We keep getting the same request from machine builders: a six-axis robot arm they can build into their own loading cells, in clean rooms too, so white and easy to wipe. It has to carry 20 kg with a reach of 1,813 mm to the wrist centre. Assume the gripper and part have their centre of mass 120 mm ahead of the tool flange and 100 mm off its axis. It must serve stations all the way round, with no dead sector. We want at least 150°/s on the three main axes and 350°/s in the wrist, repeating to ±0.05 mm, two shifts a day. Plan for 400 a year.

It stands on a floor plate the builders already drill: four M20 on a 310 mm square. The foot may cover 460 × 420 mm at most, and the whole arm has to stay under 280 kg for their hoists. Tools bolt on to ISO 9409-1, 50 mm pitch circle, M6. The last 400 mm up to the flange goes through machine doors that open only 180 mm wide, so nothing may snag there. Sealing is IP65, and the room is anywhere from 5 to 55 °C. Our existing cabinet has the six 400 V servo amplifiers, the 24 V brake supply and the stop circuit, so leave those out. Plugs go at the back of the base. Service people must be able to change the cables without taking plugs apart.

We're a machine shop that works mostly from sand castings. Two things to remember: we have no gear grinder, and our everyday mills have only about 800 mm of travel.

**Design reasoning**

**What the load asks of the shoulder**

I number the axes A1 to A6 from the floor up. The reach splits into 160 mm from A1 to the shoulder A2, a 780 mm link, and a forearm whose wrist centre lies 860 mm out and 150 mm above the elbow A3. √(860² + 150²) is 873, and 160 + 780 + 873 = 1,813 mm.

With the arm stretched level, the payload's centre can lie 1.94 m from A2, so it asks 20 × 9.81 × 1.94 = 381 N m. I estimate the arm's own weight at 660 N m: link 41 kg at 0.35 m, elbow group 36 kg at 0.83 m, forearm and wrist 15 kg at 1.53 m. That makes about 1,040 N m just to hold still. At the elbow the same sum gives about 350 N m.

For A1 and A2 I take a 10 N m, 4,500 rpm servomotor and a cycloidal reducer of 94.33 to 1. Coupled directly, that gives 943 N m before losses, which is too little. A spur pair of 36 and 50 teeth ahead of the reducer raises the ratio to 131 and the torque to 1,310 N m, or 1,100 at A2 after losses. It also sets the motor 64.5 mm off the axis. At 200°/s the A1 motor runs at 4,370 rpm. The elbow needs no such pair: 4.5 N m × 121 = 545 N m, rated at 450.

Repeating to 0.05 mm at 1,813 mm means about 6 seconds of arc at A1. That is why I buy cycloidal reducers with angular-contact main bearings inside. These bearings also have to carry the tilting load, as the joints have no others.

**Keeping the wrist thin**

Motors in the wrist would be the short way to drive it. But each is 72 mm square, 164 mm long and about 3.2 kg. Moving two of them there adds 6.4 × 9.81 × 0.98 = 62 N m at A2, which is all the margin I have, and they would not pass a 180 mm door with the joint beside them. So all three sit side by side behind the elbow and drive three nested tubes of 32, 20 and 10 mm outside diameter. Two are belted and the inner one is coupled directly. No cable runs along the forearm.

The inner tube is 645 mm long and turns at about 5,250 rpm when A6 runs at full speed. Held only at its ends, a 10 × 7 mm steel tube that long whirls near 3,500 rpm. Two small bearings inside the middle tube cut the longest span to about 385 mm, which lifts this to roughly 10,000 rpm.

Strain wave units finish the wrist axes: 80 to 1 in all for A4 and A5, 50 to 1 for A6. The payload's centre is 291 mm from the wrist centre, so it asks 57 N m of A4 and A5, and the hand adds about 3; they are rated at 76. A6 sees 196 N × 0.1 m = 20 N m against 33. The A4 unit's crossed roller bearing takes 580 N m of tilt; the payload, up to 0.72 m ahead of it, puts 196 × 0.72 = 141 on it.

The hand is a fork made of a housing and a cheek, with the forearm's round head between them. Ground mitre gears and a short belt carry the A6 drive round the A5 axis.

The link stands on one side only. A fork would have to straddle an elbow housing 252 mm wide. The single link bows outward instead: its inner side lies up to 154 mm from the middle plane, and the wrist motors reach 120. At its waist it is a box of 92 × 110 mm with 7 mm walls. Even the full 2,600 N m peak of A2 gives only about 36 MPa there, and common ductile iron yields at about 250. Fatigue, and the sections that the conduit's mouths cut open, are still to be worked out.

**Cables through more than a full turn**

A plain fixed stop on A1 always costs some degrees. I let a dog swing on the column between two lugs. It trails past the lug on the base and blocks only at ±185°, so the turn is 370°.

Twelve cables, a power and a signal cable for each motor, roll in a U-shaped loop in a drum round the pedestal. A hollow reducer with the cables in its bore would be tidier, but the made-up motor connector is 113 × 43 mm over its flange and would not go through. For the same reason the column's cable slot is open to the rim under a screwed cover, and the connector plate has a slot between its two windows. The set goes in from the side, whole.

Eight cables go on in a 29 mm conduit, outside A2, through the hollow link and round to the arm. Ball joints at both ends aim it outward and down, so that part of each joint's turn becomes twist.

**Castings, teeth and a long link**

At 400 a year, sand castings suit the housings. Base, column and link are ductile iron for stiffness. From the elbow outward the castings are A356 aluminium, because weight there counts most at A2. Cast walls get 1.5° of draft in most places, and machined faces 2 to 3 mm of stock.

The link is about 990 mm long, beyond the everyday mills. A gantry machine roughs its hubs, and their faces and registers are ground. Without a gear grinder, the spur teeth are finish-hobbed in 16MnCr5 and then given a thin hard case. The mitre gears are bought ground.

Drum, hatch covers and brackets are laser-cut sheet, rolled or bent where needed, then painted white. Pulleys are turned from 7075, and their belt grooves are milled.

**Putting it together**

The column is fitted with both main reducers and lowered onto the pedestal, and the A1 output screws go in from inside the base. Then come the two main motors, the link and the arm. The wrist is built on a bench and plugs into the long shafts by splines, so it comes off at the forearm's collar. The outer wrist motors slide ±1.5 mm to tension their belts, and a hatch over each belt lets the fitter gauge it. The cables go in last, before drum and covers close. Five axes are zeroed with a gauge on a screw-in cartridge, A6 by two marks.

**Check against the brief**

- Reach: met, 1,813 mm.
- Payload: the drive torque is enough on every axis but A2, where it isn't shown: about 1,040 of the rated 1,100 N m at full stretch rests on estimated masses and leaves little for heat at 55 °C. The masses must be weighed and the motor's heat worked out; if the margin goes, A2 needs a larger motor or a higher spur ratio. The tilting load on the bearings of all axes but A4 is still to be checked.
- Full turn: met, 370°.
- Speed: met by motor speed and ratio. A2 is the slowest main axis at 175°/s; the wrist has at least 430°/s. Lifting at full stretch and full speed takes 1,040 N m × 3.05 rad/s = 3.2 kW at A2, or about 3.8 kW from the motor with losses, a short overload for its 3 kW that belongs in that heat sum.
- Repeatability of ±0.05 mm: to be tested.
- Two shifts: missed for now, as the drum bends its cables too tightly: see step 2. The rest is to be tested. I expect bends down to about 66 mm in the conduit, where the thickest cable allows 61 at 7.5 times its diameter, and down to about 50 mm in the drum, where the 10 mm cables ask for 75 by the same rule. The conduit's own limit is still to be checked. With full ranges run all the time, the cable set is a wearing part.
- Mass: 250 kg as specified, against 280 allowed; to be confirmed by weighing.
- Foot: met, 415 × 370 mm, with four 22 mm holes on the 310 mm square. The converter box and the plugs overhang it at the back.
- Tool face: met, seven M6 and a 6 mm pin hole on 50 mm.
- Door: met only with the A5 axis straight across the door, or upright with the hand in line with the forearm; across, it is 159 mm over the screw heads. Rolled in between, the hand's corners need up to about 190 mm, so either the builders agree to keep to those two positions in the door, which I have yet to ask, or the hand must get slimmer.
- IP65: missed for the arm as a whole, since the cable drum and the hollow link are open. Motors, gear rooms, arm, wrist and electronics are sealed, still to be tested. Step 3 closes the rest.
- 5 to 55 °C and clean-room use: to be tested. Cable dust from the open drum is the concern, until step 3 closes it.
- White and easy to wipe: met only in part. The castings are white, and so are the drum, motors and brackets, which would otherwise be black or zinc-plated. The connector plate stays zinc-plated for its earth contact, and small fittings such as the conduit's holders are black or zinc-plated. The conduit itself is ribbed and hard to wipe. It needs a smooth cover, and these parts white paint clear of the contacts, unless the builders take them as they are, a question still to be put to them. The screw pockets at the forearm flanges can still hold dirt: see step 4.
- Cable change with plugs on: met by the layout. The 113 × 43 mm connector passes the converter's 160 × 92 mm window, and the 30 mm bundle the 46 mm gap in the column's rim.
- Cabinet and rear plugs: the plugs are at the back, and the cabinet's units are left out. Whether its amplifiers read the converter's data bus and give 20 A at peak must be asked before release; if not, converter or motors change.

Two more weak spots are my own trade-offs. The end stops are meant to hold the drives' peak torque, which is still to be tested: on A1, 2,200 N m at 0.2 m is 11 kN, or 22 MPa on a 25 mm buffer. They do not survive a full-speed crash, which I estimate at 1,000 J on A1. The controller's limits have to act first, and buffers and dog are replaced after a crash. An arm that breaks through could still hit someone, so this can't stay: see step 1. And the screws in the pockets at both forearm flanges take only an offset torque wrench.

**Next steps**

None of this is in the model that follows yet, and all four steps hold up its release.

1. Size the stops of A1 to A3 to catch the loaded arm at full speed and reach with the motor still pushing, and crash-test them. This may cost some of A1's spare 10°.
2. Lay out the drum's loop anew, so that no cable in it bends below 7.5 times its diameter, or 75 mm for the thickest. The loop already fills the drum's height, so the drum may have to grow.
3. Close and seal the drum and the hollow link, with seals that open for the made-up plugs and smooth sleeves on the ribbed conduit where it must still slide and twist. Test the seals' tightness, drag and wear.
4. Cover the screw pockets at the forearm flanges flush. Still to be worked out is how the covers follow the curved castings, clear the screw heads, hold and seal, and yet come off for the wrench.

design.py (build123d, millimetres) builds the pieces and their assembly, and ends with product, the parts list, where each made piece names the folder of its shop programs. Its other words: bodies: what moves as one, the first standing still; joins: how the copies of a body hold; joints: a tree, each at 0 in the pose drawn; stops: copies that meet at the end of a range; couples: gears, screws, belts and cables; followers: pushed along until they touch; springs: their two ends; order: each copy with the way it comes from, and how far; show: about six seconds of the product at work; stands: false if it is held, hung or bolted down; mounted: what a wall, door or bench holds; pushed: stays until it is moved on; part_of: the larger machine; yearly: how many are made in a year; spec: the ratings, loads, sizes and flows of such a product; drives: what moves each axis; tools: tool points with their payload; harnesses: wires and cables with their ends, holds and runs, cut to length; tolerances: datums, sizes and fits that matter, by piece. Part 1 of 5:

FILE: design.py
"""Six-axis industrial robot arm: 20 kg payload, 1813 mm reach, white cleanroom version."""

import math
from dataclasses import dataclass
from functools import cache

from build123d import *


# ---------------------------------------------------------------- axes and pose
A2_X, A2_Z = 160, 520  # shoulder, from the middle of the foot
LINK = 780  # A2 to A3
ELBOW = 150  # A3 up to the forearm's axis
FOREARM = 860  # along that axis to the wrist centre
HAND = 153  # wrist centre to the flange face
LINK_UP, ARM_UP = 123.5, 15.5  # link arm and forearm above the horizontal

PX, NX, PY, NY, PZ, NZ = (1, 0, 0), (-1, 0, 0), (0, 1, 0), (0, -1, 0), (0, 0, 1), (0, 0, -1)
ORIGIN = (0, 0, 0)
SIDES = (-1, 1)

# ---------------------------------------------------------------- shop practice
DRAFT = 1.5  # degrees, on cast walls
STOCK, LID_STOCK = 3, 2  # on cast faces that are machined: of housings, and of small lids and cheeks
LEAD = 0.5  # lead-in chamfer of seats and spigots
FIT, WIDE_FIT = 0.02, 0.08  # off a spigot that slides into an H7 bore: up to 110 across, and beyond
TIGHT = 0.01  # interference of a bearing ring
DOWEL_SLIP = 5.05  # slides onto the 5 mm dowels
PITCH = {3: 0.5, 4: 0.7, 5: 0.8, 6: 1, 8: 1.25, 10: 1.5, 12: 1.75, 16: 2, 20: 2.5}  # ISO 261
CLEAR = {3: 3.4, 4: 4.5, 5: 5.5, 6: 6.6, 8: 9, 20: 22}  # ISO 273
PLUG_D, PLUG_PITCH, PLUG_SEAT = 10, 1, 16  # DIN 908 M10 x 1
DRAIN_D = 8  # M8 x 1, of the drain hose's fittings
ZERO_REACH = 18  # from the seat of a zeroing cartridge to the notched pad on the next link


# ---------------------------------------------------------------- features
def on(at, way, turn=0):
    """The plane through a point, square to a direction, turned about it."""
    plane = Plane(at, x_dir=Vector(PY if abs(way[0]) > 0.9 else PX).project_to_plane(Plane(ORIGIN, z_dir=way)), z_dir=way)
    return Plane(plane.location * Rot(0, 0, turn))


def put(at, way, turn=0):
    return on(at, way, turn).location


def polar(radius, angle):
    return radius * math.cos(math.radians(angle)), radius * math.sin(math.radians(angle))


def spot(place, *point):
    """A point of a placed frame, in the frame's parent."""
    return tuple((place * Pos(*point)).position)


def ring(at, way, pcd, angles):
    """Points on a pitch circle: at these angles, or so many at even steps that straddle the first axis."""
    if isinstance(angles, int):
        angles = [(k + 0.5) * 360 / angles for k in range(angles)]
    return [spot(put(at, way), *polar(pcd / 2, a), 0) for a in angles]


def outline(corners, plane=Plane.XY):
    """A polygon; a third number rounds that corner."""
    with BuildSketch(plane) as sketch:
        Polygon(*[c[:2] for c in corners], align=None)
        for u, v, radius in (c for c in corners if len(c) > 2):
            fillet(sketch.vertices().sort_by_distance((u, v, 0))[0], radius)
    return sketch.sketch


def mirrored(corners):
    """Half an outline, completed across its first axis."""
    return [*corners, *[(c[0], -c[1], *c[2:]) for c in corners[::-1] if c[1]]]


def box(u0, u1, v0, v1, *radius):
    return [(u0, v0, *radius), (u1, v0, *radius), (u1, v1, *radius), (u0, v1, *radius)]


def centred(width, height, *radius):
    return box(-width / 2, width / 2, -height / 2, height / 2, *radius)


def hexagon(flats, plane=Plane.XY):
    return outline([polar(flats / math.sqrt(3), 60 * k) for k in range(6)], plane)


def egg(u0, r0, u1, r1, plane=Plane.XY):
    """Two circles on the first axis, and the tangents between them."""
    a = math.degrees(math.acos((r0 - r1) / (u1 - u0)))
    (p, q), (s, t) = polar(r0, a), polar(r1, a)
    with BuildSketch(plane) as sketch:
        with BuildLine():
            ThreePointArc((u0 + p, q), (u0 - r0, 0), (u0 + p, -q))
            Line((u0 + p, -q), (u1 + s, -t))
            ThreePointArc((u1 + s, -t), (u1 + r1, 0), (u1 + s, t))
            Line((u1 + s, t), (u0 + p, q))
        make_face()
    return sketch.sketch


def sector(r0, r1, a0, a1, plane=Plane.XY, radius=0):
    with BuildSketch(plane) as sketch:
        with BuildLine():
            ThreePointArc(polar(r1, a0), polar(r1, (a0 + a1) / 2), polar(r1, a1))
            Line(polar(r1, a1), polar(r0, a1))
            ThreePointArc(polar(r0, a1), polar(r0, (a0 + a1) / 2), polar(r0, a0))
            Line(polar(r0, a0), polar(r1, a0))
        make_face()
        if radius:
            fillet(sketch.vertices(), radius)
    return sketch.sketch


def raised(sketch, way, height, draft=0, mode=Mode.ADD):
    """Extrudes a sketch along a direction, with draft."""
    face = sketch.faces()[0]
    prism = extrude(face, amount=height, dir=way, mode=Mode.PRIVATE).solid()
    if draft:
        walls = [wall for wall in prism.faces() if abs(wall.normal_at().dot(Vector(way))) < 0.01]
        prism = prism.draft(walls, Plane(face.center(), z_dir=way), draft)
    add(prism, mode=mode)


def parted(corners, near, far, radius=0, where=lambda middle: True):
    """An outline in x and z, drawn to both sides of the parting at y = 0; the radius rounds the edges of both ends."""
    with BuildPart() as block:
        raised(outline(corners, Plane.XZ), NY, near, DRAFT)
        raised(outline(corners, Plane.XZ), PY, far, DRAFT)
        if radius:
            levels = block.edges().group_by(Axis.Y)
            fillet([edge for edge in levels[0] + levels[-1] if where(edge @ 0.5)], radius)
    add(block.part)


def roofed(x0, x1, mode=Mode.INTERSECT):
    """Two end faces across x, with one degree of draft from the parting at y = 0."""
    raised(outline(mirrored([(x1, 0), (x1 - 3.5, 200), (x0 + 3.5, 200), (x0, 0)]), Plane.XY.offset(-700)), PZ, 1400, mode=mode)


def turned(profile, at=ORIGIN, way=PZ, mode=Mode.ADD):
    """Revolves corners (diameter, height, radius) about an axis."""
    plane = on(at, way)
    half = outline([(c[0] / 2, *c[1:]) for c in profile], Plane(plane.origin, x_dir=plane.x_dir, z_dir=-plane.y_dir))
    revolve(half.faces(), Axis(at, way), mode=mode)


def filled(profile):
    """A profile, closed along its axis."""
    return [(0, profile[0][1]), *profile, (0, profile[-1][1])]


def tube(bore, d, z0, z1, at=ORIGIN, way=PZ, mode=Mode.ADD):
    turned(box(bore, d, z0, z1), at, way, mode)


def stairs(start, steps, edge=0):
    """Corners of steps (diameter, end, the diameter there if it tapers). A positive edge chamfers a shaft's corners, a negative one a bore's."""
    corners, sizes = [], [None, *[s[0] for s in steps], None]
    for k, (d, end, *taper) in enumerate(steps):
        first, last = (edge and d and (other is None or (d - other) * edge > 2.2 * edge * edge) for other in (sizes[k], sizes[k + 2]))
        corners += [(d - 2 * edge, start), (d, start + abs(edge))] if first else [(d, start)]
        d = min([d, *taper])
        corners += [(d, end - abs(edge)), (d - 2 * edge, end)] if last else [(d, end)]
        start = end
    return list(dict.fromkeys(corners))


@dataclass(frozen=True)
class Round:
    """A turned body along z: steps (diameter, end) outside and inside, and grooves (diameter, from, to)."""

    start: float
    outside: list
    inside: list = ()
    grooves: list = ()
    edge: float = LEAD

    @property
    def end(self):
        return self.outside[-1][1]

    def skin(self):
        return stairs(self.start, self.outside, self.edge)

    def bore(self):
        return stairs(self.start, self.inside or [(0, self.end)], -self.edge)

    def build(self):
        turned(self.skin() + self.bore()[::-1])
        for d, z0, z1 in self.grooves:
            tube(d, d + 8, z0, z1, mode=Mode.SUBTRACT)


@dataclass(frozen=True)
class Holes:
    """Holes from points on a face that looks along way: plain, "tap" or "ream". A seat (diameter, height) is cleared above each."""

    name: str
    spots: list
    way: tuple
    d: float
    depth: float
    kind: str = "plain"
    through: bool = False
    seat: tuple = ()
    fine: float = 0
    runout: int = 3  # pitches that the drill goes beyond a blind thread

    @property
    def pitch(self):
        return self.fine or PITCH[self.d]

    @property
    def drill(self):
        return {"plain": self.d, "ream": self.d - 0.2}.get(self.kind) or round(self.d - self.pitch + 0.01, 1)

    @property
    def drilled(self):
        return self.depth + (0 if self.through or self.kind == "plain" else 1 if self.kind == "ream" else self.runout * self.pitch)

    def places(self, lift=0):
        return [put(at, self.way) * Pos(0, 0, lift) for at in self.spots]

    def cutters(self):
        profile = [(0, self.seat[1]), self.seat, (self.seat[0], 0), (self.d, 0)] if self.seat else [(0, 1), (self.d, 1)]
        profile += [(self.d, -self.depth)]
        if self.drilled > self.depth:
            profile += [(self.drill, -self.depth), (self.drill, -self.drilled)]
        point = 0 if self.through else self.drill / 2 * math.tan(math.radians(20))
        with BuildPart() as cutter:
            turned([*profile, (0, -self.drilled - point)])
        return [place * cutter.part for place in self.places()]


@dataclass(frozen=True)
class Seat:
    """A round machined face or bore, from its floor up along way. It is open within cored; a fit has a lead-in; an island stays."""

    name: str
    at: tuple
    way: tuple
    d: float
    height: float
    cored: float = 0
    fit: bool = False
    island: float = 0
    undercut: bool = False

    def cutters(self):
        mouth = [(self.d, self.height - LEAD), (self.d + 2 * LEAD, self.height)] if self.fit else [(self.d, self.height)]
        with BuildPart() as cutter:
            turned([(self.island, 0), (self.d, 0), *mouth, (self.island, self.height)], self.at, self.way)
        return [cutter.part]


@dataclass(frozen=True)
class Flat:
    """A pad that is milled flat: the middle of the finished face, its extent, the stock above it, and the corners that the cutter leaves."""

    name: str
    at: tuple
    way: tuple
    length: float
    width: float
    height: float
    corner: float = 0
    turn: float = 0

    def sketch(self):
        return outline(centred(self.length, self.width, *[self.corner] * bool(self.corner)), on(self.at, self.way, self.turn))

    def cutters(self):
        with BuildPart() as cutter:
            raised(self.sketch(), self.way, self.height)
        return [cutter.part]


@dataclass(frozen=True)
class BackFace:
    """The seats of screws in four pockets behind a flange. A disc cutter reaches round the rim, and sweeps an arc in each pocket."""

    at: tuple
    way: tuple  # toward the spindle
    pcd: float
    d: float = 45
    width: float = 4
    neck: float = 12
    inset: float = 6.3  # of the cutter's edge from the pitch circle
    sweep: float = 33
    name: str = "screw seats"

    @property
    def path_r(self):
        return (self.pcd + self.d) / 2 - self.inset

    def arcs(self):
        return [(a - self.sweep / 2, a + self.sweep / 2) for a in range(45, 360, 90)]

    def cutters(self):
        with BuildPart() as cutter:
            with BuildSketch(on(self.at, self.way)):
                for start, _ in self.arcs():
                    SlotArc(Edge.make_circle(self.path_r, start_angle=start, end_angle=start + self.sweep), self.d)
            extrude(amount=-self.width)
        return cutter.solids()


@dataclass(frozen=True)
class Notch:
    """A V groove of 120 degrees that marks an axis's zero, in a face that looks along way."""

    at: tuple
    way: tuple
    turn: float = 0
    length: float = 8
    depth: float = 1
    name: str = "zero notch"

    def ends(self):
        return ring(self.at, self.way, self.length, (self.turn, self.turn + 180))

    def cutters(self):
        plane, half = on(self.at, self.way, self.turn), (self.depth + 0.2) * math.tan(math.radians(60))
        with BuildPart() as cutter:
            raised(outline([(0, -self.depth), (half, 0.2), (-half, 0.2)], Plane.YZ.offset(-self.length / 2)), PX, self.length)
            for side in SIDES:
                x = side * self.length / 2
                revolve(outline([(0, -self.depth), (-side * half, 0.2), (0, 0.2)], Plane.YZ.offset(x)).faces(), Axis((x, 0, 0), PZ), 180)
        return [plane.location * cutter.part]


def zero_hole(at, way, depth, above=0):
    return Holes("zeroing cartridge", [at], way, 8, depth, "tap", True, (17, above) if above else ())


def buffer_holes(seats, long):
    """The M6 studs of two buffers; each seat has its x along the face, and the buffer on the side of its -y or +y."""
    return [Holes("buffer stud", [tuple(seat.position)], tuple(Plane(seat).y_dir * -side), 6, long + 1.5, "tap") for side, seat in zip(SIDES, seats)]


def oil_hole(name, at, way, depth, above=4):
    return Holes(name, [at], way, PLUG_D, depth, "tap", True, (PLUG_SEAT, above), PLUG_PITCH)


def machine(*features):
    """Cuts faces and bores, then holes."""
    for kinds in ((Flat, Seat, BackFace), (Holes, Notch)):
        if cutters := [cutter for feature in features if isinstance(feature, kinds) for cutter in feature.cutters()]:
            add(cutters, mode=Mode.SUBTRACT)


def tooth_flank(module, teeth, backlash, steps=2):
    """Radius and half angle of an involute tooth at its root, and at even steps from the start of its flank to its tip."""
    r, pressure = module * teeth / 2, math.radians(20)
    base, root, tip = r * math.cos(pressure), r - 1.25 * module, r + module

    def half(radius):
        a = math.acos(base / max(radius, base))
        return math.degrees((math.pi * module / 2 - backlash) / (2 * r) + math.tan(pressure) - pressure - math.tan(a) + a)

    start = max(base, root + 0.25 * module)
    return [(radius, half(radius)) for radius in (root, *[start + (tip - start) * k / steps for k in range(steps + 1)])]


def toothed(flank, teeth, plane):
    with BuildSketch(plane) as sketch:
        edges, step = [], 360 / teeth
        for a in (k * step for k in range(teeth)):
            up, down = ([polar(r, a + side * half) for r, half in flank] for side in SIDES)
            edges += [Edge.make_line(*up[:2]), Edge.make_three_point_arc(*up[1:]), Edge.make_three_point_arc(up[3], polar(flank[3][0], a), down[3])]
            edges += [Edge.make_three_point_arc(*down[:0:-1]), Edge.make_line(down[1], down[0]), Edge.make_line(down[0], polar(flank[0][0], a + step - flank[0][1]))]
        add(Face(Wire(edges)))
    return sketch.sketch


def meshing(turn, teeth, toward, mate):
    """The turn of a gear with mate teeth that lies in the direction toward from a gear so turned."""
    return toward + 180 + (180 + (toward - turn) * teeth) / mate


# ---------------------------------------------------------------- servomotors, bought
BACKLASH = 0.06  # off each tooth
PULLEY_SEAT = 20 + 4 * TIGHT  # an aluminium pulley is shrunk onto it
KEYS = {8: (2, 1.2), 12: (2, 1.2), 14: (5, 3), 17: (2, 1.2), 19: (6, 3.5), 20: (6, 3.5), PULLEY_SEAT: (2, 1.2), 24: (8, 5), 30: (3, 1.8)}  # shaft: key's side, depth of its seat; low keys on the wrist's thin shafts


@dataclass(frozen=True)
class Motor:
    """The flange face lies on z = 0, the shaft points down, the sockets stand on the +x side."""

    side: float
    length: float
    corner: float
    pilot: float
    pcd: float
    screw: int
    shaft: int
    reach: float
    end_screw: int
    rotor: float
    stack: float
    plug: float
    slide: float = 0  # each way along y, in the slots of its flange

    @property
    def brake_z(self):
        return STACK_Z + self.stack + 26

    def sockets(self):
        return [(self.side / 2, side * self.side / 4.5, self.length - 18) for side in SIDES]


MAIN_MOTOR = Motor(116, 222, 20, 110, 130, 8, 24, 36, 8, 64, 108, 26)
ELBOW_MOTOR = Motor(100, 164, 17, 95, 115, 6, 19, 40, 6, 56, 60, 21)
WRIST_MOTOR = Motor(72, 164, 16, 60, 75, 5, 14, 30, 5, 36, 60, 21, 1.5)
MOTOR_FLANGE, MOTOR_PILOT, MOTOR_CAP, STACK_Z = 10, 4, 32, 30
SOCKET_HIGH, SOCKET_LONG, SIGNAL_PLUG = 24, 16, 16
CORNERS = (45, 135, 225, 315)


def motor_section(m, z, less=0):
    """A square with its corners fluted for the flange screws."""
    a, b = m.side / 2 - less, m.side / 2 - m.corner - less
    quarter = [(a, b, 2), (b, b, m.screw), (b, a, 2)]
    return outline([(*tuple(Vector(u, v).rotate(Axis.Z, turn))[:2], r) for turn in (0, 90, 180, 270) for u, v, r in quarter], Plane.XY.offset(z))


def motor_room(m):
    return min(m.side - 10, m.pcd - 3 * m.screw - 2 * m.slide)


def key_on(shaft, z0, z1):
    """The key that a bought shaft comes with."""
    side, depth = KEYS[shaft]
    raised(outline(box(-side / 2 + 0.01, side / 2 - 0.01, z0, z1, side / 2 - 0.1), Plane.YZ), PX, shaft / 2 + side - depth)


def keyway_reach(shaft):
    side, depth = KEYS[shaft]
    return shaft / 2 + side - depth + 0.2


def keyway(shaft, z0, z1):
    side = KEYS[shaft][0]
    raised(outline(box(0, keyway_reach(shaft), -side / 2, side / 2), Plane.XY.offset(z0)), PZ, z1 - z0, mode=Mode.SUBTRACT)


def make_motor_housing(m):
    room, seat, top = motor_room(m), 2 * m.shaft + 4, m.length - MOTOR_CAP
    with BuildPart() as housing:
        raised(outline(box(-m.side / 2, m.side / 2, -m.side / 2, m.side / 2, m.screw)), PZ, MOTOR_FLANGE)
        raised(motor_section(m, MOTOR_FLANGE, 0.8), PZ, top - MOTOR_FLANGE)
        for z0, z1 in ((MOTOR_FLANGE, STACK_Z), (STACK_Z + 1, 0.55 * m.length), (0.55 * m.length + 1, top - 1)):  # end shield, stator and brake
            raised(motor_section(m, z0), PZ, z1 - z0)
        if m is WRIST_MOTOR:  # grooves along its sides
            with BuildSketch(Plane.XY.offset(MOTOR_FLANGE)):
                with GridLocations(24, m.side, 2, 2):
                    Circle(1.2)
            extrude(amount=top - MOTOR_FLANGE, mode=Mode.SUBTRACT)
        Round(-MOTOR_PILOT, [(m.pilot - FIT, 1)], grooves=[(m.pilot - 2.4, -3, -1)]).build()
        steps = [(m.shaft + 16, 3), (seat, 14), (room, m.brake_z - 12), (seat, m.brake_z), (room, top)]
        turned([(0, -MOTOR_PILOT), *stairs(-MOTOR_PILOT, steps), (0, top)], mode=Mode.SUBTRACT)
        with BuildSketch():
            with Locations(*ring(ORIGIN, PZ, m.pcd, CORNERS)):
                SlotCenterToCenter(2 * m.slide, CLEAR[m.screw], 90) if m.slide else Circle(CLEAR[m.screw] / 2)
        extrude(amount=MOTOR_FLANGE, mode=Mode.SUBTRACT)
    return housing.part


def make_motor_cap(m):
    with BuildPart() as cap:
        raised(motor_section(m, m.length - MOTOR_CAP), PZ, MOTOR_CAP)
        chamfer(cap.edges().group_by(Axis.Z)[-1], 1.5)
        turned([(0, m.length - MOTOR_CAP), *stairs(m.length - MOTOR_CAP, [(motor_room(m), m.length - 18), (52, m.length - 3)]), (0, m.length - 3)], mode=Mode.SUBTRACT)
    return cap.part


def make_motor_stator(m):
    with BuildPart() as stator:
        tube(m.rotor + 1.2, motor_room(m), STACK_Z, STACK_Z + m.stack)
        turned(box(m.rotor + 4, motor_room(m) - 5, STACK_Z - 12, STACK_Z + m.stack + 12, 3))  # winding heads
    return stator.part


def make_motor_rotor(m):
    journal = m.shaft + 4
    steps = [(m.shaft - 0.01, -MOTOR_PILOT - 1), (journal, 14), (journal + 4, STACK_Z), (m.rotor, STACK_Z + m.stack), (journal + 4, m.brake_z - 11), (journal, m.length - 5)]
    with BuildPart() as rotor:
        Round(-m.reach, steps).build()
        tube(0, motor_room(m) - 14, m.brake_z + 14.2, m.brake_z + 17.2)  # brake disc
        tube(0, 29, m.length - 17, m.length - 6)  # resolver rotor
        key_on(m.shaft, 2 - m.reach, -MOTOR_PILOT - 8)
        tube(0, m.end_screw, -m.reach, 2.5 * m.end_screw - m.reach, mode=Mode.SUBTRACT)
    return rotor.part


def make_motor_bearing(m):
    with BuildPart() as bearing:
        Round(0, [(2 * m.shaft + 4, 11)], [(m.shaft + 4.06, 11)]).build()
    return bearing.part


def make_motor_brake(m):
    with BuildPart() as brake:
        tube(m.shaft + 8, motor_room(m), m.brake_z, m.brake_z + 21)
        tube(0, motor_room(m) - 12, m.brake_z + 14, m.brake_z + 17.4, mode=Mode.SUBTRACT)
    return brake.part


def make_motor_resolver(m):
    with BuildPart() as resolver:
        tube(30, 52, m.length - 18, m.length - 5)
    return resolver.part


def make_lip_seal(shaft, d, z0, z1):
    """The lip is drawn free, inside the shaft that it presses on; the oil is above it."""
    lip, wall = shaft - (d - shaft) / 8, min((d - shaft) / 4, 2)
    with BuildPart() as seal:
        turned([(shaft + 0.6, z0), (d, z0), (d, z1), (d - wall, z1), (d - wall, z0 + 1.2), (shaft + 1.5 * wall, z0 + 1.2), (shaft + 1.5 * wall, z1 - 1), (lip, z1 - 1), (lip, z1 - 2.5)])
    return seal.part


def make_o_ring(groove, cord, z):
    with BuildPart() as o_ring:
        with Locations((0, 0, z)):
            Torus((groove + cord) / 2, cord / 2)
    return o_ring.part


def make_motor_socket(d):
    """An angled socket that swivels on the motor; its mouth looks along x."""
    with BuildPart() as socket:
        turned([(0, 0), (d + 3, 0), (d + 3, 3), (d - 3, 3), (d - 3, SOCKET_HIGH), (0, SOCKET_HIGH)])
        turned([(0, -d / 2 - 1), (d, -d / 2 - 1, 0.35 * d), (d, SOCKET_LONG), (0, SOCKET_LONG)], (0, 0, SOCKET_HIGH), PX)
    return socket.part


# ---------------------------------------------------------------- cycloidal reducers of A1 to A3, bought
@dataclass(frozen=True)
class Cycloid:
    """The output face lies on z = 0, the input comes from above."""

    output: float
    output_pcd: float
    output_screws: int
    flange: float
    case_pcd: float
    case_screws: int
    case_screw: int
    pilot: float
    front: float
    seat: float
    length: float
    module: float
    sun: int
    planet: int
    eye: float

    @property
    def crank_r(self):
        return self.module * (self.sun + self.planet) / 2

    @property
    def pin_r(self):
        return self.pilot / 2 - 13

    @property
    def ratio(self):
        return 1 + PINS * self.planet / self.sun

    @property
    def disc(self):
        return (self.length - DISC_Z - RACE - 1) / 2


MAIN_GEAR = Cycloid(166, 144, 32, 218, 200, 24, 8, 186, 15, 40, 74, 1.5, 18, 42, 36)
ELBOW_GEAR = Cycloid(132, 110, 24, 190, 174, 32, 6, 158, 20, 42, 66, 1.25, 15, 45, 30)
PINS, PIN_D, THROW = 40, 6, 1.2
RACE_Z, RACE, DISC_Z = 16, 12, 29
OUTPUT_SCREW, OUTPUT_THREAD, REGISTER = 8, 15, 4
SUN_SEAT, WHEEL_Z, SUN_BEARING_Z = 20, 92, 110
ELBOW_MOTOR_Z = 126


def make_cycloid_case(g):
    race, rear = g.output + 8, g.length - RACE
    outside = [(g.pilot - 2, g.front), (g.flange, g.seat), (g.pilot - WIDE_FIT, g.length - 1)]
    with BuildPart() as case:
        Round(6, outside, [(race, RACE_Z + RACE), (2 * g.pin_r, rear), (race, g.length - 1)], [(g.pilot - 3.2, g.seat + 3, g.seat + 5.8)], 1).build()
        with BuildSketch(Plane.XY.offset(DISC_Z + 0.5)):
            with PolarLocations(g.pin_r, PINS):
                Circle(PIN_D / 2)
        extrude(amount=2 * g.disc - 1)
        machine(Holes("case", ring((0, 0, g.front), NZ, g.case_pcd, g.case_screws), NZ, CLEAR[g.case_screw], g.seat - g.front, through=True))
        if g is MAIN_GEAR:  # the sunk heads of the screws that hold the case together
            for at in ring((0, 0, g.front), NZ, g.case_pcd + 4, range(15, 360, 60)):
                tube(8.5, 10, 0, 5, at, mode=Mode.SUBTRACT)
                raised(hexagon(4, Plane(at)), PZ, 3, mode=Mode.SUBTRACT)
    return case.part


def make_cycloid_carrier(g):
    with BuildPart() as carrier:
        Round(0, [(g.output - WIDE_FIT, RACE_Z - 0.05), (g.output - 16, DISC_Z - 0.2)]).build()
        tube(0, g.output - 16, DISC_Z + 2 * g.disc + 0.2, g.length + 0.05)
        tube(0, g.output - 10, g.length + 0.05, g.length + 2)
        with BuildSketch(Plane.XY.offset(RACE_Z)):  # posts
            with PolarLocations(g.crank_r, 3, 60):
                Circle(g.eye / 2 - THROW - 1)
        extrude(amount=g.length - RACE_Z)
        with BuildSketch(Plane.XY.offset(RACE_Z)):  # crank and sun bearings
            with PolarLocations(g.crank_r, 3):
                Circle(g.eye / 2 - 5)
            Circle(7.5)
        extrude(amount=g.length, mode=Mode.SUBTRACT)
        machine(Holes("output", ring(ORIGIN, NZ, g.output_pcd, g.output_screws), NZ, OUTPUT_SCREW, OUTPUT_THREAD, through=True))
        if g is MAIN_GEAR:  # drain port
            tube(0, DRAIN_D, 0, RACE_Z, mode=Mode.SUBTRACT)
    return carrier.part


def make_cycloid_bearing(g):
    with BuildPart() as bearing:
        Round(0, [(g.output + 8, RACE)], [(g.output - 15.94, RACE)]).build()
    return bearing.part


def make_cycloid_disc(g):
    lobes = []
    for t in (k * 60 / (PINS - 1) for k in range(6 * (PINS - 1))):
        pin = Vector(polar(g.pin_r, t)) - Vector(polar(THROW, PINS * t))
        outward = (Vector(polar(g.pin_r, t)) - Vector(polar(THROW * PINS, PINS * t))).normalized()
        lobes.append(pin - outward * (PIN_D / 2 + 0.15))
    with BuildPart() as disc:
        with BuildSketch(Plane.XY.offset(0.6)):
            with BuildLine():
                Spline(*lobes, periodic=True)
            make_face()
            Circle(g.crank_r - g.eye / 2 - 10, mode=Mode.SUBTRACT)
            with PolarLocations(g.crank_r, 6):
                Circle(g.eye / 2, mode=Mode.SUBTRACT)
        extrude(amount=g.disc - 1.2)
    return disc.part


def make_cycloid_crank(g):
    with BuildPart() as crank:
        tube(0, g.eye - 10.06, RACE_Z + 0.1, g.length + 4)
        for k, side in enumerate((1, -1)):  # eccentrics, with their needle cages
            tube(0, g.eye - 0.08, DISC_Z + k * g.disc + 0.05, DISC_Z + (k + 1) * g.disc - 0.05, (side * THROW, 0, 0))
        raised(toothed(tooth_flank(g.module, g.planet, BACKLASH), g.planet, on((0, 0, g.length + 4), PZ, meshing(0, g.sun, 0, g.planet))), PZ, 9)
    return crank.part


def make_cycloid_sun(g):
    top = g.length + 14
    with BuildPart() as sun:
        tube(0, 14.94, g.length - RACE, g.length + 2.2)
        raised(toothed(tooth_flank(g.module, g.sun, BACKLASH), g.sun, Plane.XY.offset(g.length + 2.2)), PZ, 11.8)
        if g is MAIN_GEAR:  # a seat for the centre wheel and a bearing
            tube(0, SUN_SEAT + 3, top, WHEEL_Z)
            Round(WHEEL_Z - 1, [(SUN_SEAT + TIGHT, SUN_BEARING_Z + 11.5)]).build()
            key_on(SUN_SEAT, WHEEL_Z + 1, SUN_BEARING_Z - 1)
        else:  # a socket for the motor's shaft
            mouth, floor = ELBOW_MOTOR_Z - MOTOR_PILOT - 1, ELBOW_MOTOR_Z - ELBOW_MOTOR.reach - 1
            Round(top, [(32, mouth)], [(0, floor), (ELBOW_MOTOR.shaft, mouth)]).build()
            keyway(ELBOW_MOTOR.shaft, floor, mouth)
    return sun.part


def cycloid_places(g, case, turn):
    """Carrier, cranks, discs and sun, with the output turned so far in the case."""
    carrier, throw = case * Rot(0, 0, turn), -PINS * turn
    cranks = [carrier * Pos(*polar(g.crank_r, a)) * Rot(0, 0, throw) for a in (0, 120, 240)]
    discs = [carrier * Rot(0, 0, 180 * k) * Pos(*polar(THROW, throw), DISC_Z + k * g.disc) for k in (0, 1)]
    return {"case": [case], "bearing": [case * Pos(0, 0, z) for z in (RACE_Z, g.length - RACE)], "carrier": [carrier], "crank": cranks, "disc": discs, "sun": [case * Rot(0, 0, g.ratio * turn)]}


# ---------------------------------------------------------------- strain wave units of A4 to A6, bought
@dataclass(frozen=True)
class Wave:
    """The output face lies on z = 0, the input comes from above."""

    ratio: int
    teeth_d: float
    case: float
    case_pcd: float
    case_screws: int
    case_screw: int
    pilot: float
    front: float
    seat: float
    output: float
    output_pcd: float
    output_screws: int
    output_screw: int
    hub: float
    bore: float
    race: tuple  # the crossed roller bearing: bore, outside, width
    cup: tuple  # the flexspline: from, to

    @property
    def back(self):
        return self.cup[1] + 6


A4_GEAR = Wave(50, 81.3, 126, 114, 24, 5, 96, 10, 45, 90, 64, 12, 6, 38, 26, (70, 100, 13), (29, 61))
A5_GEAR = Wave(80, 63.5, 102, 93, 16, 4, 72, 6.5, 38, 78, 56, 12, 5, 20, 0, (78, 86, 7), (9, 32))
A6_GEAR = Wave(50, 50.8, 86, 77, 16, 4, 60, 6, 38, 58, 43, 8, 4, 12, 0, (58, 66, 7), (9, 32))
WAVE_PLATE, WAVE_PILOT, WAVE_RACE = 9, 3, 15


def make_wave_case(w, *features):
    """Outer race, circular spline and bearing shield."""
    end = w.back + WAVE_PILOT
    inside = [(w.output + 8, WAVE_RACE), (w.race[1], WAVE_RACE + w.race[2]), (w.teeth_d + 0.8, w.back - 5), (w.hub + 9, end)]
    with BuildPart() as case:
        Round(w.front, [(w.case, w.seat), (w.pilot - FIT, end)], inside, [(w.pilot - 1.6, w.seat + 0.7, w.seat + 2.1)]).build()
        machine(Holes("case", ring((0, 0, w.front), NZ, w.case_pcd, w.case_screws), NZ, CLEAR[w.case_screw], w.seat - w.front, through=True), *features)
    return case.part


def make_wave_rollers(w):
    bore, d, width = w.race
    with BuildPart() as rollers:
        Round(WAVE_RACE, [(d, WAVE_RACE + width)], [(bore + 0.04, WAVE_RACE + width)]).build()
    return rollers.part


def make_wave_output(w, *features):
    """The hollow one has a centring bore, in which retaining compound holds a bearing."""
    end, (_, seat, deep) = max(WAVE_RACE + w.race[2] - 0.1, w.cup[0]), BEARINGS["6804"]
    inside = [(seat + 2 * FIT, deep), (w.bore, end)] if w.bore else [(0, w.cup[0]), (w.teeth_d + 1.5, end)]
    with BuildPart() as output:
        Round(0, [(w.output - FIT, WAVE_RACE - 0.05), (w.race[0] - FIT, end)], inside).build()
        machine(Holes("output", ring(ORIGIN, NZ, w.output_pcd, w.output_screws), NZ, w.output_screw, WAVE_PLATE - 0.4, through=True), *features)
    return output.part


def make_wave_flexspline(w):
    foot, rim = w.cup
    with BuildPart() as cup:
        Round(foot, [(0.63 * w.teeth_d, foot + 1), (w.teeth_d - 0.6, rim - 9), (w.teeth_d + 0.6, rim)], [(w.bore or 16, foot + 1.8), (w.teeth_d - 2, rim)], edge=0).build()
    return cup.part


def make_wave_bearing(w):
    with BuildPart() as bearing:
        tube(w.hub + 0.06, w.hub + 9, w.back - 4.5, w.back)
    return bearing.part


def make_wave_generator(w, mitre=None, apex=0):
    """Hollow for the A4 shaft, or with a keyed stub for a mitre gear whose apex lies at that height."""
    with BuildPart() as generator:
        tube(0, w.teeth_d - 2.2, w.back - 15, w.back - 6)
        tube(0, w.hub + 4, w.back - 6, w.back - 4.6)
        if mitre:
            Round(w.back - 6, [(w.hub, apex - mitre.back), (mitre.bore, apex - mitre.front + 2)], grooves=[clip_groove(mitre.bore, apex - mitre.front, 1)], edge=0.3).build()
            key_on(mitre.bore, apex - mitre.back + 0.5, apex - mitre.front - 0.5)
        else:
            tube(0, w.hub, w.back - 6, w.back + 14)
            turned([(0, 0), *stairs(0, [(w.bore, w.back - 4), (A4_JOURNAL, w.back + 14)]), (0, w.back + 14)], mode=Mode.SUBTRACT)
            keyway(A4_JOURNAL, w.back - 4, w.back + 14)
    return generator.part


# ---------------------------------------------------------------- other bought parts
@dataclass(frozen=True)
class Mitre:
    """A stock mitre gear: its apex is the origin, its hub lies toward +z."""

    module: float
    teeth: int
    face: float
    bore: int
    hub: float
    front: float
    back: float
    backlash: float  # off each tooth


A5_MITRE = Mitre(1.5, 30, 7, 17, 26, 22.5, 31.5, 0.12)
A6_MITRE = Mitre(1.25, 20, 6, 8, 16, 9, 19, 0.025)
BEARINGS = {"MR128": (8, 12, 3.5), "6700": (10, 15, 4), "63800": (10, 19, 7), "6903": (17, 30, 7), "7903": (17, 30, 7), "6804": (20, 32, 7), "6004": (20, 42, 12), "6806": (30, 42, 7), "6808": (40, 52, 7), "6908": (40, 62, 12)}  # all sealed on both sides
NEEDLE_BEARING = (8.04, 12, 10)  # DIN 618 HK 0810: inside its needles, outside, width
CLIPS = {8: (7.6, 0.8, 9.6, 3.2), 17: (16.2, 1, 20.8, 3.8), 20: (19, 1.2, 23.8, 4)}  # DIN 471: groove, thickness, outside, height of the eyes
SPIRAL_RINGS = {8: (7.6, 0.4, 8.9), 30: (28.6, 1.5, 34)}  # without eyes, where a ring lies against a bearing's face
SPIRAL_BORE_RING = (12.5, 0.4, 10.7)  # the same for a 12 mm bore
BORE_CLIP = (31.4, 1.2, 26, -4.8)  # DIN 472 for a 30 mm bore: groove, thickness, inside, eyes
TAIL_CLIP = (44.5, 1.75, 36.3, -5.9)  # the same for a 42 mm bore
FEELER_CLIP = (2.3, 0.6, 6)  # DIN 6799: groove, thickness, outside
CAP_HEADS = {3: (5.5, 2.5), 4: (7, 3), 5: (8.5, 4), 6: (10, 5), 8: (13, 6), 20: (30, 17)}  # ISO 4762: head, key
BUTTON_HEADS = {5: (9.5, 2.75, 3), 6: (10.5, 3.3, 4)}  # ISO 7380: head, height, key
KEY_LONG = 8
BELT_PITCH, BELT_LAND, BELT_BACK = 5, 0.57, 1.1  # HTD 5M
CONDUIT_SIZE, CONDUIT = 29, 38.6  # its bore, and over its ribs
HOLDER_HIGH, HOLDER_SCREWS, INSERT = 30, 28, 12
LOOP_HOLDER = (44, 32, 29.8, HOLDER_HIGH)  # diameter, length, bore, height of the axis; grips the braided bundle in the drum
LINK_CLAMP = (52, 28, CONDUIT, 46)  # the conduit's one fixed point in the link arm
LINK_EYE, EYE_INSERT = (72, 24, 58, 36), 8.5  # the conduit slides and twists in it
BALL, BALL_HIGH, BALL_SWIVEL = 58, 40, 12  # the ball joint at each end of the conduit, and its degrees each way
BALL_SOCKET = (70, 24, 52, BALL_HIGH)
BELL_R, BELL_FROM, BELL_SWEEP, BELL_WALL, BALL_BACK = 70, 6, 33, 3, 18  # the bell mouth on the ball keeps the conduit to this radius
CLAMP_BORE, LEAD_CLAMP_BORE, CLAMP_EYE, CLAMP_TAB = 19, 16, (0, 19, 13), 3


def clip_groove(shaft, face, way, kind=CLIPS):
    """The groove of a circlip that bears on this face and lies above (1) or below (-1) it."""
    d, thick, *_ = kind[shaft]
    return (d, *sorted((face, face + way * (thick + 0.1))))


def make_mitre_gear(g):
    r, s = g.module * g.teeth / 2, math.sqrt(0.5)
    virtual = tooth_flank(g.module, g.teeth / s, g.backlash)
    flank = [(radius * s / (2 * r - radius * s), half / s) for radius, half in virtual]  # seen from the apex, at unit height
    toe, tip, root = 1 - g.face * s / r, 1.1 * g.module * s, 1.4 * g.module * s
    with BuildPart() as gear:
        loft([toothed([(k * z, half) for k, half in flank], g.teeth, Plane.XY.offset(z)).face() for z in (toe * r / 2, g.back + 1)], ruled=True)
        dish = [(toe * (r - root) * 2 - 2, g.front), (g.bore, g.front)]
        blank = [(g.bore, g.back), (g.hub, g.back), (g.hub, r + 3 * root), (2 * (r - 3 * root), r + 3 * root), (2 * (r + tip), r - tip), (2 * toe * (r + tip), toe * (r - tip)), (2 * toe * (r - root), toe * (r + root))]
        turned(blank + dish, mode=Mode.INTERSECT)
        keyway(g.bore, 0, g.back)
    return gear.part


def ball_row(name, play=0):
    """The room that a deep-groove bearing's balls sweep."""
    bore, d, width = BEARINGS[name]
    return Pos(0, 0, width / 2) * Solid.make_torus((bore + d) / 4, 0.15 * (d - bore) + play)


def make_inner_ring(name, floating=False):
    bore, d, width = BEARINGS[name]
    with BuildPart() as inner:
        tube(bore, bore + (d - bore) / 3 - 0.1, 0, width)
        if floating:
            add(ball_row(name, 0.1), mode=Mode.SUBTRACT)
    return inner.part


def make_outer_ring(name, floating=False):
    """A floating ring slides in its seat, and its balls alone locate it."""
    bore, d, width = BEARINGS[name]
    with BuildPart() as outer:
        Round(0, [(d, width)], [(d - (d - bore) / 3, 0.3), (bore + (d - bore) / 3, width - 0.3), (d - (d - bore) / 3, width)], edge=0).build()
        if floating:
            add(ball_row(name))
    return outer.part


def hex_socket(key, top, depth):
    raised(hexagon(key, Plane.XY.offset(top)), NZ, depth, mode=Mode.SUBTRACT)


@cache
def make_cap_screw(d, length):
    head, key = CAP_HEADS[d]
    with BuildPart() as screw:
        turned([(0, -length), (d, -length), (d, 0), (head, 0), (head, 0.9 * d), (head - 0.2 * d, d), (0, d)])
        hex_socket(key, d, 0.55 * d)
    return screw.part


@cache
def make_button_screw(d, length):
    head, high, key = BUTTON_HEADS[d]
    with BuildPart() as screw:
        turned([(0, -length), (d, -length), (d, 0), (head, 0), (head, high, 0.8 * high), (0, high)])
        hex_socket(key, high, 0.6 * high)
    return screw.part


def make_washer(bore, d, thick):
    with BuildPart() as washer:
        tube(bore, d, 0, thick)
    return washer.part


def make_nut(d, flats, high):
    with BuildPart() as nut:
        raised(hexagon(flats), PZ, high)
        tube(0, d, 0, high, mode=Mode.SUBTRACT)
    return nut.part


def make_circlip(groove, thick, rim, eye=0):
    middle = (groove + eye) / 2
    span = math.degrees(abs(eye) / middle)
    with BuildPart() as clip:
        raised(sector(*sorted((groove / 2, rim / 2)), 195, 525), PZ, thick)
        for start in (195, 165 - span) if eye else ():
            raised(sector(*sorted((groove / 2, groove / 2 + eye)), start, start + span), PZ, thick)
            tube(0, 0.4 * abs(eye), 0, thick, (*polar(middle, start + span / 2), 0), mode=Mode.SUBTRACT)
    return clip.part


def key_outline(shaft):
    with BuildSketch() as sketch:
        SlotOverall(KEY_LONG, KEYS[shaft][0], rotation=90)
    return sketch.sketch


def make_key(shaft):
    """DIN 6885 A, standing on the floor of its seat and lying along y."""
    with BuildPart() as key:
        extrude(key_outline(shaft), amount=KEYS[shaft][0])
    return key.part


def key_place(shaft, z):
    return put((shaft / 2 - KEYS[shaft][1], 0, z), PX)


def make_dowel(d, length):
    with BuildPart() as dowel:
        Round(0, [(d, length)]).build()
    return dowel.part


def make_oil_plug():
    with BuildPart() as plug:
        Round(-8, [(PLUG_D, 0), (14, 3)], edge=0.3).build()
        hex_socket(5, 3, 5)
    return plug.part


def make_carrier_plug():
    with BuildPart() as plug:
        tube(0, DRAIN_D, -8, 0)
        hex_socket(4, 0, 4)
    return plug.part


FITTING_HIGH, FITTING_THREAD = 20, 7


def make_hose_fitting():
    with BuildPart() as fitting:
        raised(hexagon(13), PZ, 6)
        Round(-FITTING_THREAD, [(DRAIN_D, 1), (12.8, FITTING_HIGH - 3), (10, FITTING_HIGH - 1.5), (12.8, FITTING_HIGH)], edge=0).build()
        turned(filled(stairs(-FITTING_THREAD, [(5, 4), (8, FITTING_HIGH)])), mode=Mode.SUBTRACT)
    return fitting.part


COLUMN_BUFFER, ELBOW_BUFFER = (25, 16, 6, 6), (25, 15, 6, 8)  # diameter, height, and the same of the stud
BUFFER_FACE = 4  # the steel face of an A1 buffer, on which the stop dog slides
BLOCK_LONG, BLOCK_WIDE, BLOCK_HIGH = 40, 32, 30  # an A2 buffer, struck on its end
BLOCK_SCREW, BLOCK_SLEEVE = -5, Round(0, [(10, 20), (15, 23)], [(CLEAR[6], 23)], edge=0)  # where its screw stands, and the flanged steel sleeve that this clamps


def make_buffer(d, high, stud, long, face=0):
    with BuildPart() as buffer:
        turned(filled([(stud, -long), (stud, 0), (d, 0), (d, high - face) if face else (d, high, 3)]))
    return buffer.part


def make_buffer_face(d, high):
    with BuildPart() as face:
        turned(filled([(d, high - BUFFER_FACE), (d, high, 1)]))
    return face.part


def make_buffer_block():
    with BuildPart() as block:
        raised(outline(centred(BLOCK_LONG, BLOCK_WIDE, 2)), PZ, BLOCK_HIGH)
        shank, (flange, _) = BLOCK_SLEEVE.outside
        turned(filled(stairs(0, [shank, (flange, BLOCK_HIGH)])), (BLOCK_SCREW, 0, 0), mode=Mode.SUBTRACT)
    return block.part


def make_buffer_sleeve():
    return round_piece(BLOCK_SLEEVE)


def pulley_d(teeth):
    return round(teeth * BELT_PITCH / math.pi - 2 * BELT_LAND, 2)


@dataclass(frozen=True)
class Belt:
    """A toothed belt round pulleys (x, y, teeth), counterclockwise; the first has a groove at the angle turn."""

    teeth: int
    wide: float
    pulleys: list
    turn: float = 0

    def wraps(self):
        """For each pulley: centre, pitch radius, the angles at which the belt runs on and off, and how far along the belt it runs on."""
        circles = [(Vector(x, y), teeth * BELT_PITCH / (2 * math.pi)) for x, y, teeth in self.pulleys]
        spans = [(b - a, r - s) for (a, r), (b, s) in zip(circles, circles[1:] + circles[:1])]
        offs = [math.degrees(math.atan2(span.Y, span.X) - math.acos(drop / span.length)) for span, drop in spans]
        along = circles[0][1] * math.radians(offs[-1] - self.turn)
        for k, ((centre, r), (span, drop)) in enumerate(zip(circles, spans)):
            wrap = (offs[k] - offs[k - 1]) % 360
            yield centre, r, offs[k - 1], offs[k - 1] + wrap, along
            along += r * math.radians(wrap) + math.sqrt(span.length**2 - drop**2)

    def turns(self):
        """The angle of a groove on each pulley."""
        return [start - math.degrees(along / r) for _, r, start, _, along in self.wraps()]


def motor_belt(teeth, wide, driven, driver, toward):
    """From a pulley on the origin to a motor's, as far away as the belt is long."""
    free, step = BELT_PITCH * (teeth - (driven + driver) / 2), BELT_PITCH * (driven - driver) / math.pi
    return Belt(teeth, wide, [(0, 0, driven), (*polar((free + math.sqrt(free**2 - 2 * step**2)) / 4, toward), driver)])


def make_belt(b):
    wraps = list(b.wraps())
    first = math.ceil(wraps[0][-1] / BELT_PITCH)

    def tooth(s):
        centre, r, start, end, along = [wrap for wrap in wraps if wrap[-1] <= s][-1]
        angle = min(start + math.degrees((s - along) / r), end)
        return centre + Vector(polar(r - BELT_LAND - 0.6, angle)) + Vector(polar(s - along - r * math.radians(angle - start), angle + 90))

    with BuildPart() as belt:
        with BuildSketch():
            for over, mode in ((BELT_BACK, Mode.ADD), (0.02 - BELT_LAND, Mode.SUBTRACT)):
                with BuildLine():
                    arcs = [ThreePointArc(*[centre + Vector(polar(r + over, a)) for a in (start, (start + end) / 2, end)]) for centre, r, start, end, _ in wraps]
                    for k, arc in enumerate(arcs):
                        Line(arcs[k - 1] @ 1, arc @ 0)
                make_face(mode=mode)
            with Locations(*[tooth((first + k) * BELT_PITCH) for k in range(b.teeth)]):
                Circle(1.4)
        extrude(amount=b.wide)
    return belt.part


def make_conduit_holder(d, length, bore, high, insert=INSERT):
    """A hinged collar along x, on a foot with two M6 inserts."""
    with BuildPart() as holder:
        turned([(0, -length / 2), (d, -length / 2, (d - bore) / 6), (d, length / 2, (d - bore) / 6), (0, length / 2)], (0, 0, high), PX)
        raised(outline(box(-9, 9, -21, 21, 3)), PZ, high)
        tube(0, bore, -length, length, (0, 0, high), PX, Mode.SUBTRACT)
        machine(Holes("inserts", holder_spots(Location()), NZ, 6, insert, through=True))
    return holder.part


def make_conduit_eye():
    with BuildPart() as eye:
        add(make_conduit_holder(*LINK_EYE, EYE_INSERT))
        fillet([edge for edge in eye.edges().filter_by(GeomType.CIRCLE) if math.isclose(2 * edge.radius, LINK_EYE[2])], 4)
    return eye.part


def make_ball_socket():
    with BuildPart() as socket:
        add(make_conduit_holder(*BALL_SOCKET))
        with Locations(put((0, 0, BALL_HIGH), PX)):
            Sphere(BALL / 2 + 0.05, mode=Mode.SUBTRACT)
    return socket.part


def make_conduit_ball():
    """A split ball that grips the conduit's last ribs, with a bell mouth along z."""

    def flare(radius, angle):
        out, along = polar(radius, angle)
        return CONDUIT / 2 + BELL_R - out, BELL_FROM + along

    with BuildPart() as ball:
        Sphere(BALL / 2)
        tube(0, BALL, -BALL, -BALL_BACK, mode=Mode.SUBTRACT)
        for radius, mode in ((BELL_R - BELL_WALL, Mode.ADD), (BELL_R, Mode.SUBTRACT)):
            with BuildSketch(Plane.XZ):
                with BuildLine():
                    bell, lip = ThreePointArc(*[flare(radius, a) for a in (0, BELL_SWEEP / 2, BELL_SWEEP)]), flare(BELL_R, BELL_SWEEP)
                    rim = [lip] if mode == Mode.ADD else []
                    Polyline(bell @ 1, *rim, (0, lip[1]), (0, -BALL_BACK), ((bell @ 0).X, -BALL_BACK), bell @ 0)
                make_face()
            revolve(axis=Axis.Z, mode=mode)
        fillet(ball.edges().filter_by(GeomType.CIRCLE).filter_by(Plane.XY).sort_by(Axis.Z)[-2:], 1)
    return ball.part


def make_cable_clamp(bore):
    """A rubber-lined loop along x, beside its screw."""
    with BuildPart() as clamp:
        tube(0, bore + 5, -6, 6, CLAMP_EYE, PX)
        raised(outline([(-6, CLAMP_EYE[1]), (-6, -6, 5), (6, -6, 5), (6, CLAMP_EYE[1])]), PZ, CLAMP_TAB)
        tube(0, bore, -6, 6, CLAMP_EYE, PX, Mode.SUBTRACT)
        tube(0, CLEAR[5], 0, CLAMP_TAB, mode=Mode.SUBTRACT)
    return clamp.part


def holder_spots(place, below=0):
    return [spot(place, 0, side * HOLDER_SCREWS / 2, -below) for side in SIDES]


# ---------------------------------------------------------------- base
FOOT_REAR, FOOT_HALF, FOOT_TOP, SOLE = -232, 185, 24, 5
FOOT = mirrored([(FOOT_HALF, FOOT_HALF, 16), (FOOT_REAR, FOOT_HALF, 48)])
ANCHOR, PAD, PAD_AT = 155, 80, 143
A1_FACE = 246  # the reducer's output on the pedestal
PEDESTAL = [(0, FOOT_TOP - 4), (256, FOOT_TOP - 4), (232, FOOT_TOP + 10, 20), (222, 236, 12), (182, A1_FACE + REGISTER + STOCK), (0, A1_FACE + REGISTER + STOCK)]
HUB_FLOOR = 16  # under the output screws of A1 and A2
PEDESTAL_ROOM = [(206, SOLE - 1), (196, A1_FACE - HUB_FLOOR - STOCK, 12), (110, A1_FACE - HUB_FLOOR - STOCK), (109, A1_FACE + REGISTER + STOCK + 1)]
TOWER_REAR, TOWER_FRONT, TOWER_TOP, TOWER_SIDE = -224, -136, 260, 130.5  # the connector housing
TUNNEL_HALF, TUNNEL_TOP, SILL = 113, 242, 44
TUNNEL = box(-TUNNEL_HALF, TUNNEL_HALF, SILL, TUNNEL_TOP, 12)
UPRIGHT_FOOT, UPRIGHT_HEAD = -180, -196  # the slanted front edge of its frame
DRUM_R, DRUM_TOP, DRUM_SHEET = 183, 282, 2.5
# The A1 stop: a dog on the column trails past the lug on the base, until it lies between a lug on the column's rim and a buffer.
A1_RANGE, OVERRUN = 185, 0.7
RIM_LUG_R, RIM_LUG_FROM, RIM_LUG_TO = 197, 19, 29
DOG_X, DOG_LEG, DOG_THICK, DOG_EDGE = 138, (70, 90), 25, 6
RIM_CORNER = Vector(polar(RIM_LUG_R, RIM_LUG_FROM)) - Vector(DOG_X, 0)
DOG_SWING = round(math.degrees(math.atan2(RIM_CORNER.Y, RIM_CORNER.X) - math.asin(DOG_THICK / 2 / RIM_CORNER.length)), 2)
STOP_LUG_TOP, STOP_LUG_FRONT, STOP_FLOOR, STOP_Z = 286, -199, TOWER_TOP - 1, 272.5
STOP_TILT = 18  # the buffers stand nearly square to the dog's path, so that they throw it over from either side

DOG_CORNER = spot(Rot(0, 0, A1_RANGE + OVERRUN) * Pos(DOG_X, 0) * Rot(0, 0, -DOG_SWING), DOG_LEG[0] + DOG_EDGE, DOG_THICK / 2 - DOG_EDGE)
STOP_SEATS = [Pos(DOG_CORNER[0], side * DOG_CORNER[1], STOP_Z) * Rot(0, 0, side * (180 - STOP_TILT)) * Pos(0, side * (DOG_EDGE + COLUMN_BUFFER[1])) for side in SIDES]
STOP_LUG = mirrored([(STOP_LUG_FRONT, 8, 2), (TOWER_REAR - 2, 17, 2)])
STOP_FACES = [Flat("buffer seat", spot(seat, 0, -10 * side, STOP_FLOOR - STOP_Z), PZ, 64, 20, STOP_LUG_TOP + 1 - STOP_FLOOR, turn=side * (180 - STOP_TILT)) for side, seat in zip(SIDES, STOP_SEATS)]
A1_BUFFERS = buffer_holes(STOP_SEATS, COLUMN_BUFFER[3])
A1_NOTCH = Notch((-204, 0, STOP_LUG_TOP - 1), PZ)
DRAIN_Z, DRAIN_WALL = (SOLE + FOOT_TOP) / 2, 102  # the A1 oil runs down a hose in the pedestal, and out through the foot
A1_DRAIN = Holes("A1 oil drain", [(FOOT_HALF - 3, 0, DRAIN_Z)], PX, PLUG_D, 10, "tap", seat=(PLUG_SEAT - 1, 4), fine=PLUG_PITCH)
DRAIN_PORT = Holes("drain fitting", [(DRAIN_WALL + 12, 0, DRAIN_Z)], PX, DRAIN_D, 12, "tap", True, fine=PLUG_PITCH)
LOOP_R = 149  # the cable loop, between pedestal and drum
LOOP_FOOT = Rot(0, 0, 130) * Pos(LOOP_R, 0, FOOT_TOP) * Rot(0, 0, -90)
PLATE_SPOTS = [(y, z) for y in (-122, 122) for z in (36, 143, 250)] + [(y, z) for y in (-40, 40) for z in (36, 250)]

ANCHOR_HOLES = Holes("anchor holes", [(i * ANCHOR, j * ANCHOR, FOOT_TOP - 1) for i in SIDES for j in SIDES], PZ, CLEAR[20], FOOT_TOP - 1, through=True, seat=(38, 2))
A1_OUTPUT_HOLES = Holes("A1 output screws", ring((0, 0, A1_FACE), PZ, MAIN_GEAR.output_pcd, MAIN_GEAR.output_screws), PZ, CLEAR[8], HUB_FLOOR, through=True)
GUIDE_HOLES = Holes("cable guide screws", ring((0, 0, FOOT_TOP), PZ, 346, (100, 30, -30, -100)), PZ, 5, 10, "tap")
LOOP_FOOT_HOLES = Holes("loop holder screws", holder_spots(LOOP_FOOT, 11), NZ, CLEAR[6], 11, through=True, seat=(11, 14))
PLATE_HOLES = Holes("connector plate screws", [(TOWER_REAR, y, z) for y, z in PLATE_SPOTS], NX, 5, 10, "tap")
SHELL_HOLES = [Holes("drum screws", [(TOWER_FRONT - 9, side * TOWER_SIDE, z) for z in (62, 244)], (0, side, 0), 5, 9, "tap") for side in SIDES]
BASE_CUTS = [
    *[Flat("sole", (i * PAD_AT, j * PAD_AT, 0), NZ, PAD, PAD, STOCK) for i in SIDES for j in SIDES],
    Holes("locating pins", [(side * 118, -side * 168, 0) for side in SIDES], NZ, 12, 15, "ream"),
    LOOP_FOOT_HOLES,
    Seat("pedestal top", (0, 0, A1_FACE + REGISTER), PZ, 196, STOCK, 108),
    Seat("A1 output register", (0, 0, A1_FACE), PZ, MAIN_GEAR.output, REGISTER, 108, fit=True),
    Seat("seat of the screw heads", (0, 0, A1_FACE - HUB_FLOOR - 6), PZ, 162, 6, 108, undercut=True),
    ANCHOR_HOLES, A1_OUTPUT_HOLES, GUIDE_HOLES, *STOP_FACES, *A1_BUFFERS, Seat("zero pad", A1_NOTCH.at, PZ, 17, 2), A1_NOTCH,
    A1_DRAIN, Holes("drain passage", A1_DRAIN.spots, PX, A1_DRAIN.drill, A1_DRAIN.spots[0][0] - DRAIN_PORT.spots[0][0]), DRAIN_PORT,
    Flat("rear edge", (FOOT_REAR + 2, 0, FOOT_TOP / 2), NX, 310, FOOT_TOP + 8, 6),
    Flat("connector face", (TOWER_REAR, 0, 146), NX, 280, 240, 8), PLATE_HOLES,
    *[Flat("drum pad", (TOWER_FRONT - 9, side * TOWER_SIDE, 146), (0, side, 0), 38, 240, 6, 6.5) for side in SIDES], *SHELL_HOLES,
]


def tapered(low, high, z0, z1, mode=Mode.ADD):
    loft([outline(low, Plane.XY.offset(z0)).face(), outline(high, Plane.XY.offset(z1)).face()], ruled=True, mode=mode)


def pedestal_room():
    with BuildPart() as room:
        turned(filled(PEDESTAL_ROOM))
    return room.part


def drum_room():
    turned([(0, FOOT_TOP), (2 * DRUM_R - 4, FOOT_TOP), (2 * DRUM_R + 5, TOWER_TOP), (0, TOWER_TOP)], mode=Mode.SUBTRACT)


def tunnel():
    """From the connector plate into the drum, over a sill."""
    with BuildPart() as room:
        raised(outline(TUNNEL, Plane.YZ), NX, 270)
        raised(outline(box(-TUNNEL_HALF, TUNNEL_HALF, FOOT_TOP, 100), Plane.YZ), NX, 206)
        tapered(box(-266, -100, -200, 200), box(-260, -100, -200, 200), FOOT_TOP, TOWER_TOP, Mode.INTERSECT)
        drum_room()
    return room.part


@cache
def base_casting():
    with BuildPart() as tower:
        tapered(box(TOWER_REAR - 7, UPRIGHT_FOOT, -138, 138, 3), box(TOWER_REAR - 2, UPRIGHT_HEAD, -133, 133, 3), FOOT_TOP, TOWER_TOP)
        tapered(box(-210, TOWER_FRONT + 2, -129, 129), box(-210, TOWER_FRONT - 3, -124, 124), FOOT_TOP, TOWER_TOP)
        tapered(box(TOWER_FRONT - 20, TOWER_FRONT + 3, -136, 136, 2), box(TOWER_FRONT - 15, TOWER_FRONT - 2, -131.5, 131.5, 2), FOOT_TOP, TOWER_TOP)
        drum_room()
        add(tunnel(), mode=Mode.SUBTRACT)
        raised(outline(STOP_LUG, Plane.XY.offset(TOWER_TOP)), PZ, STOP_LUG_TOP - TOWER_TOP, DRAFT)
    with BuildPart() as base:
        raised(outline(FOOT, Plane.XY.offset(SOLE)), PZ, FOOT_TOP - SOLE, DRAFT)
        for i in SIDES:
            for j in SIDES:
                raised(outline(box(-PAD / 2, PAD / 2, -PAD / 2, PAD / 2, 15), on((i * PAD_AT, j * PAD_AT, SOLE), PZ)), NZ, SOLE + STOCK, 5)
        turned(PEDESTAL)
        add(tower.part)
        add(pedestal_room(), mode=Mode.SUBTRACT)
    return base.part


def make_base():
    with BuildPart() as base:
        add(base_casting())
        machine(*BASE_CUTS)
    return base.part


# ---------------------------------------------------------------- rotating column, in the base's frame
TABLE_R, TABLE_LOW, TABLE_HIGH, TABLE_FALL = 184, 284, 316, 4  # the round plate; both faces fall away from the parting
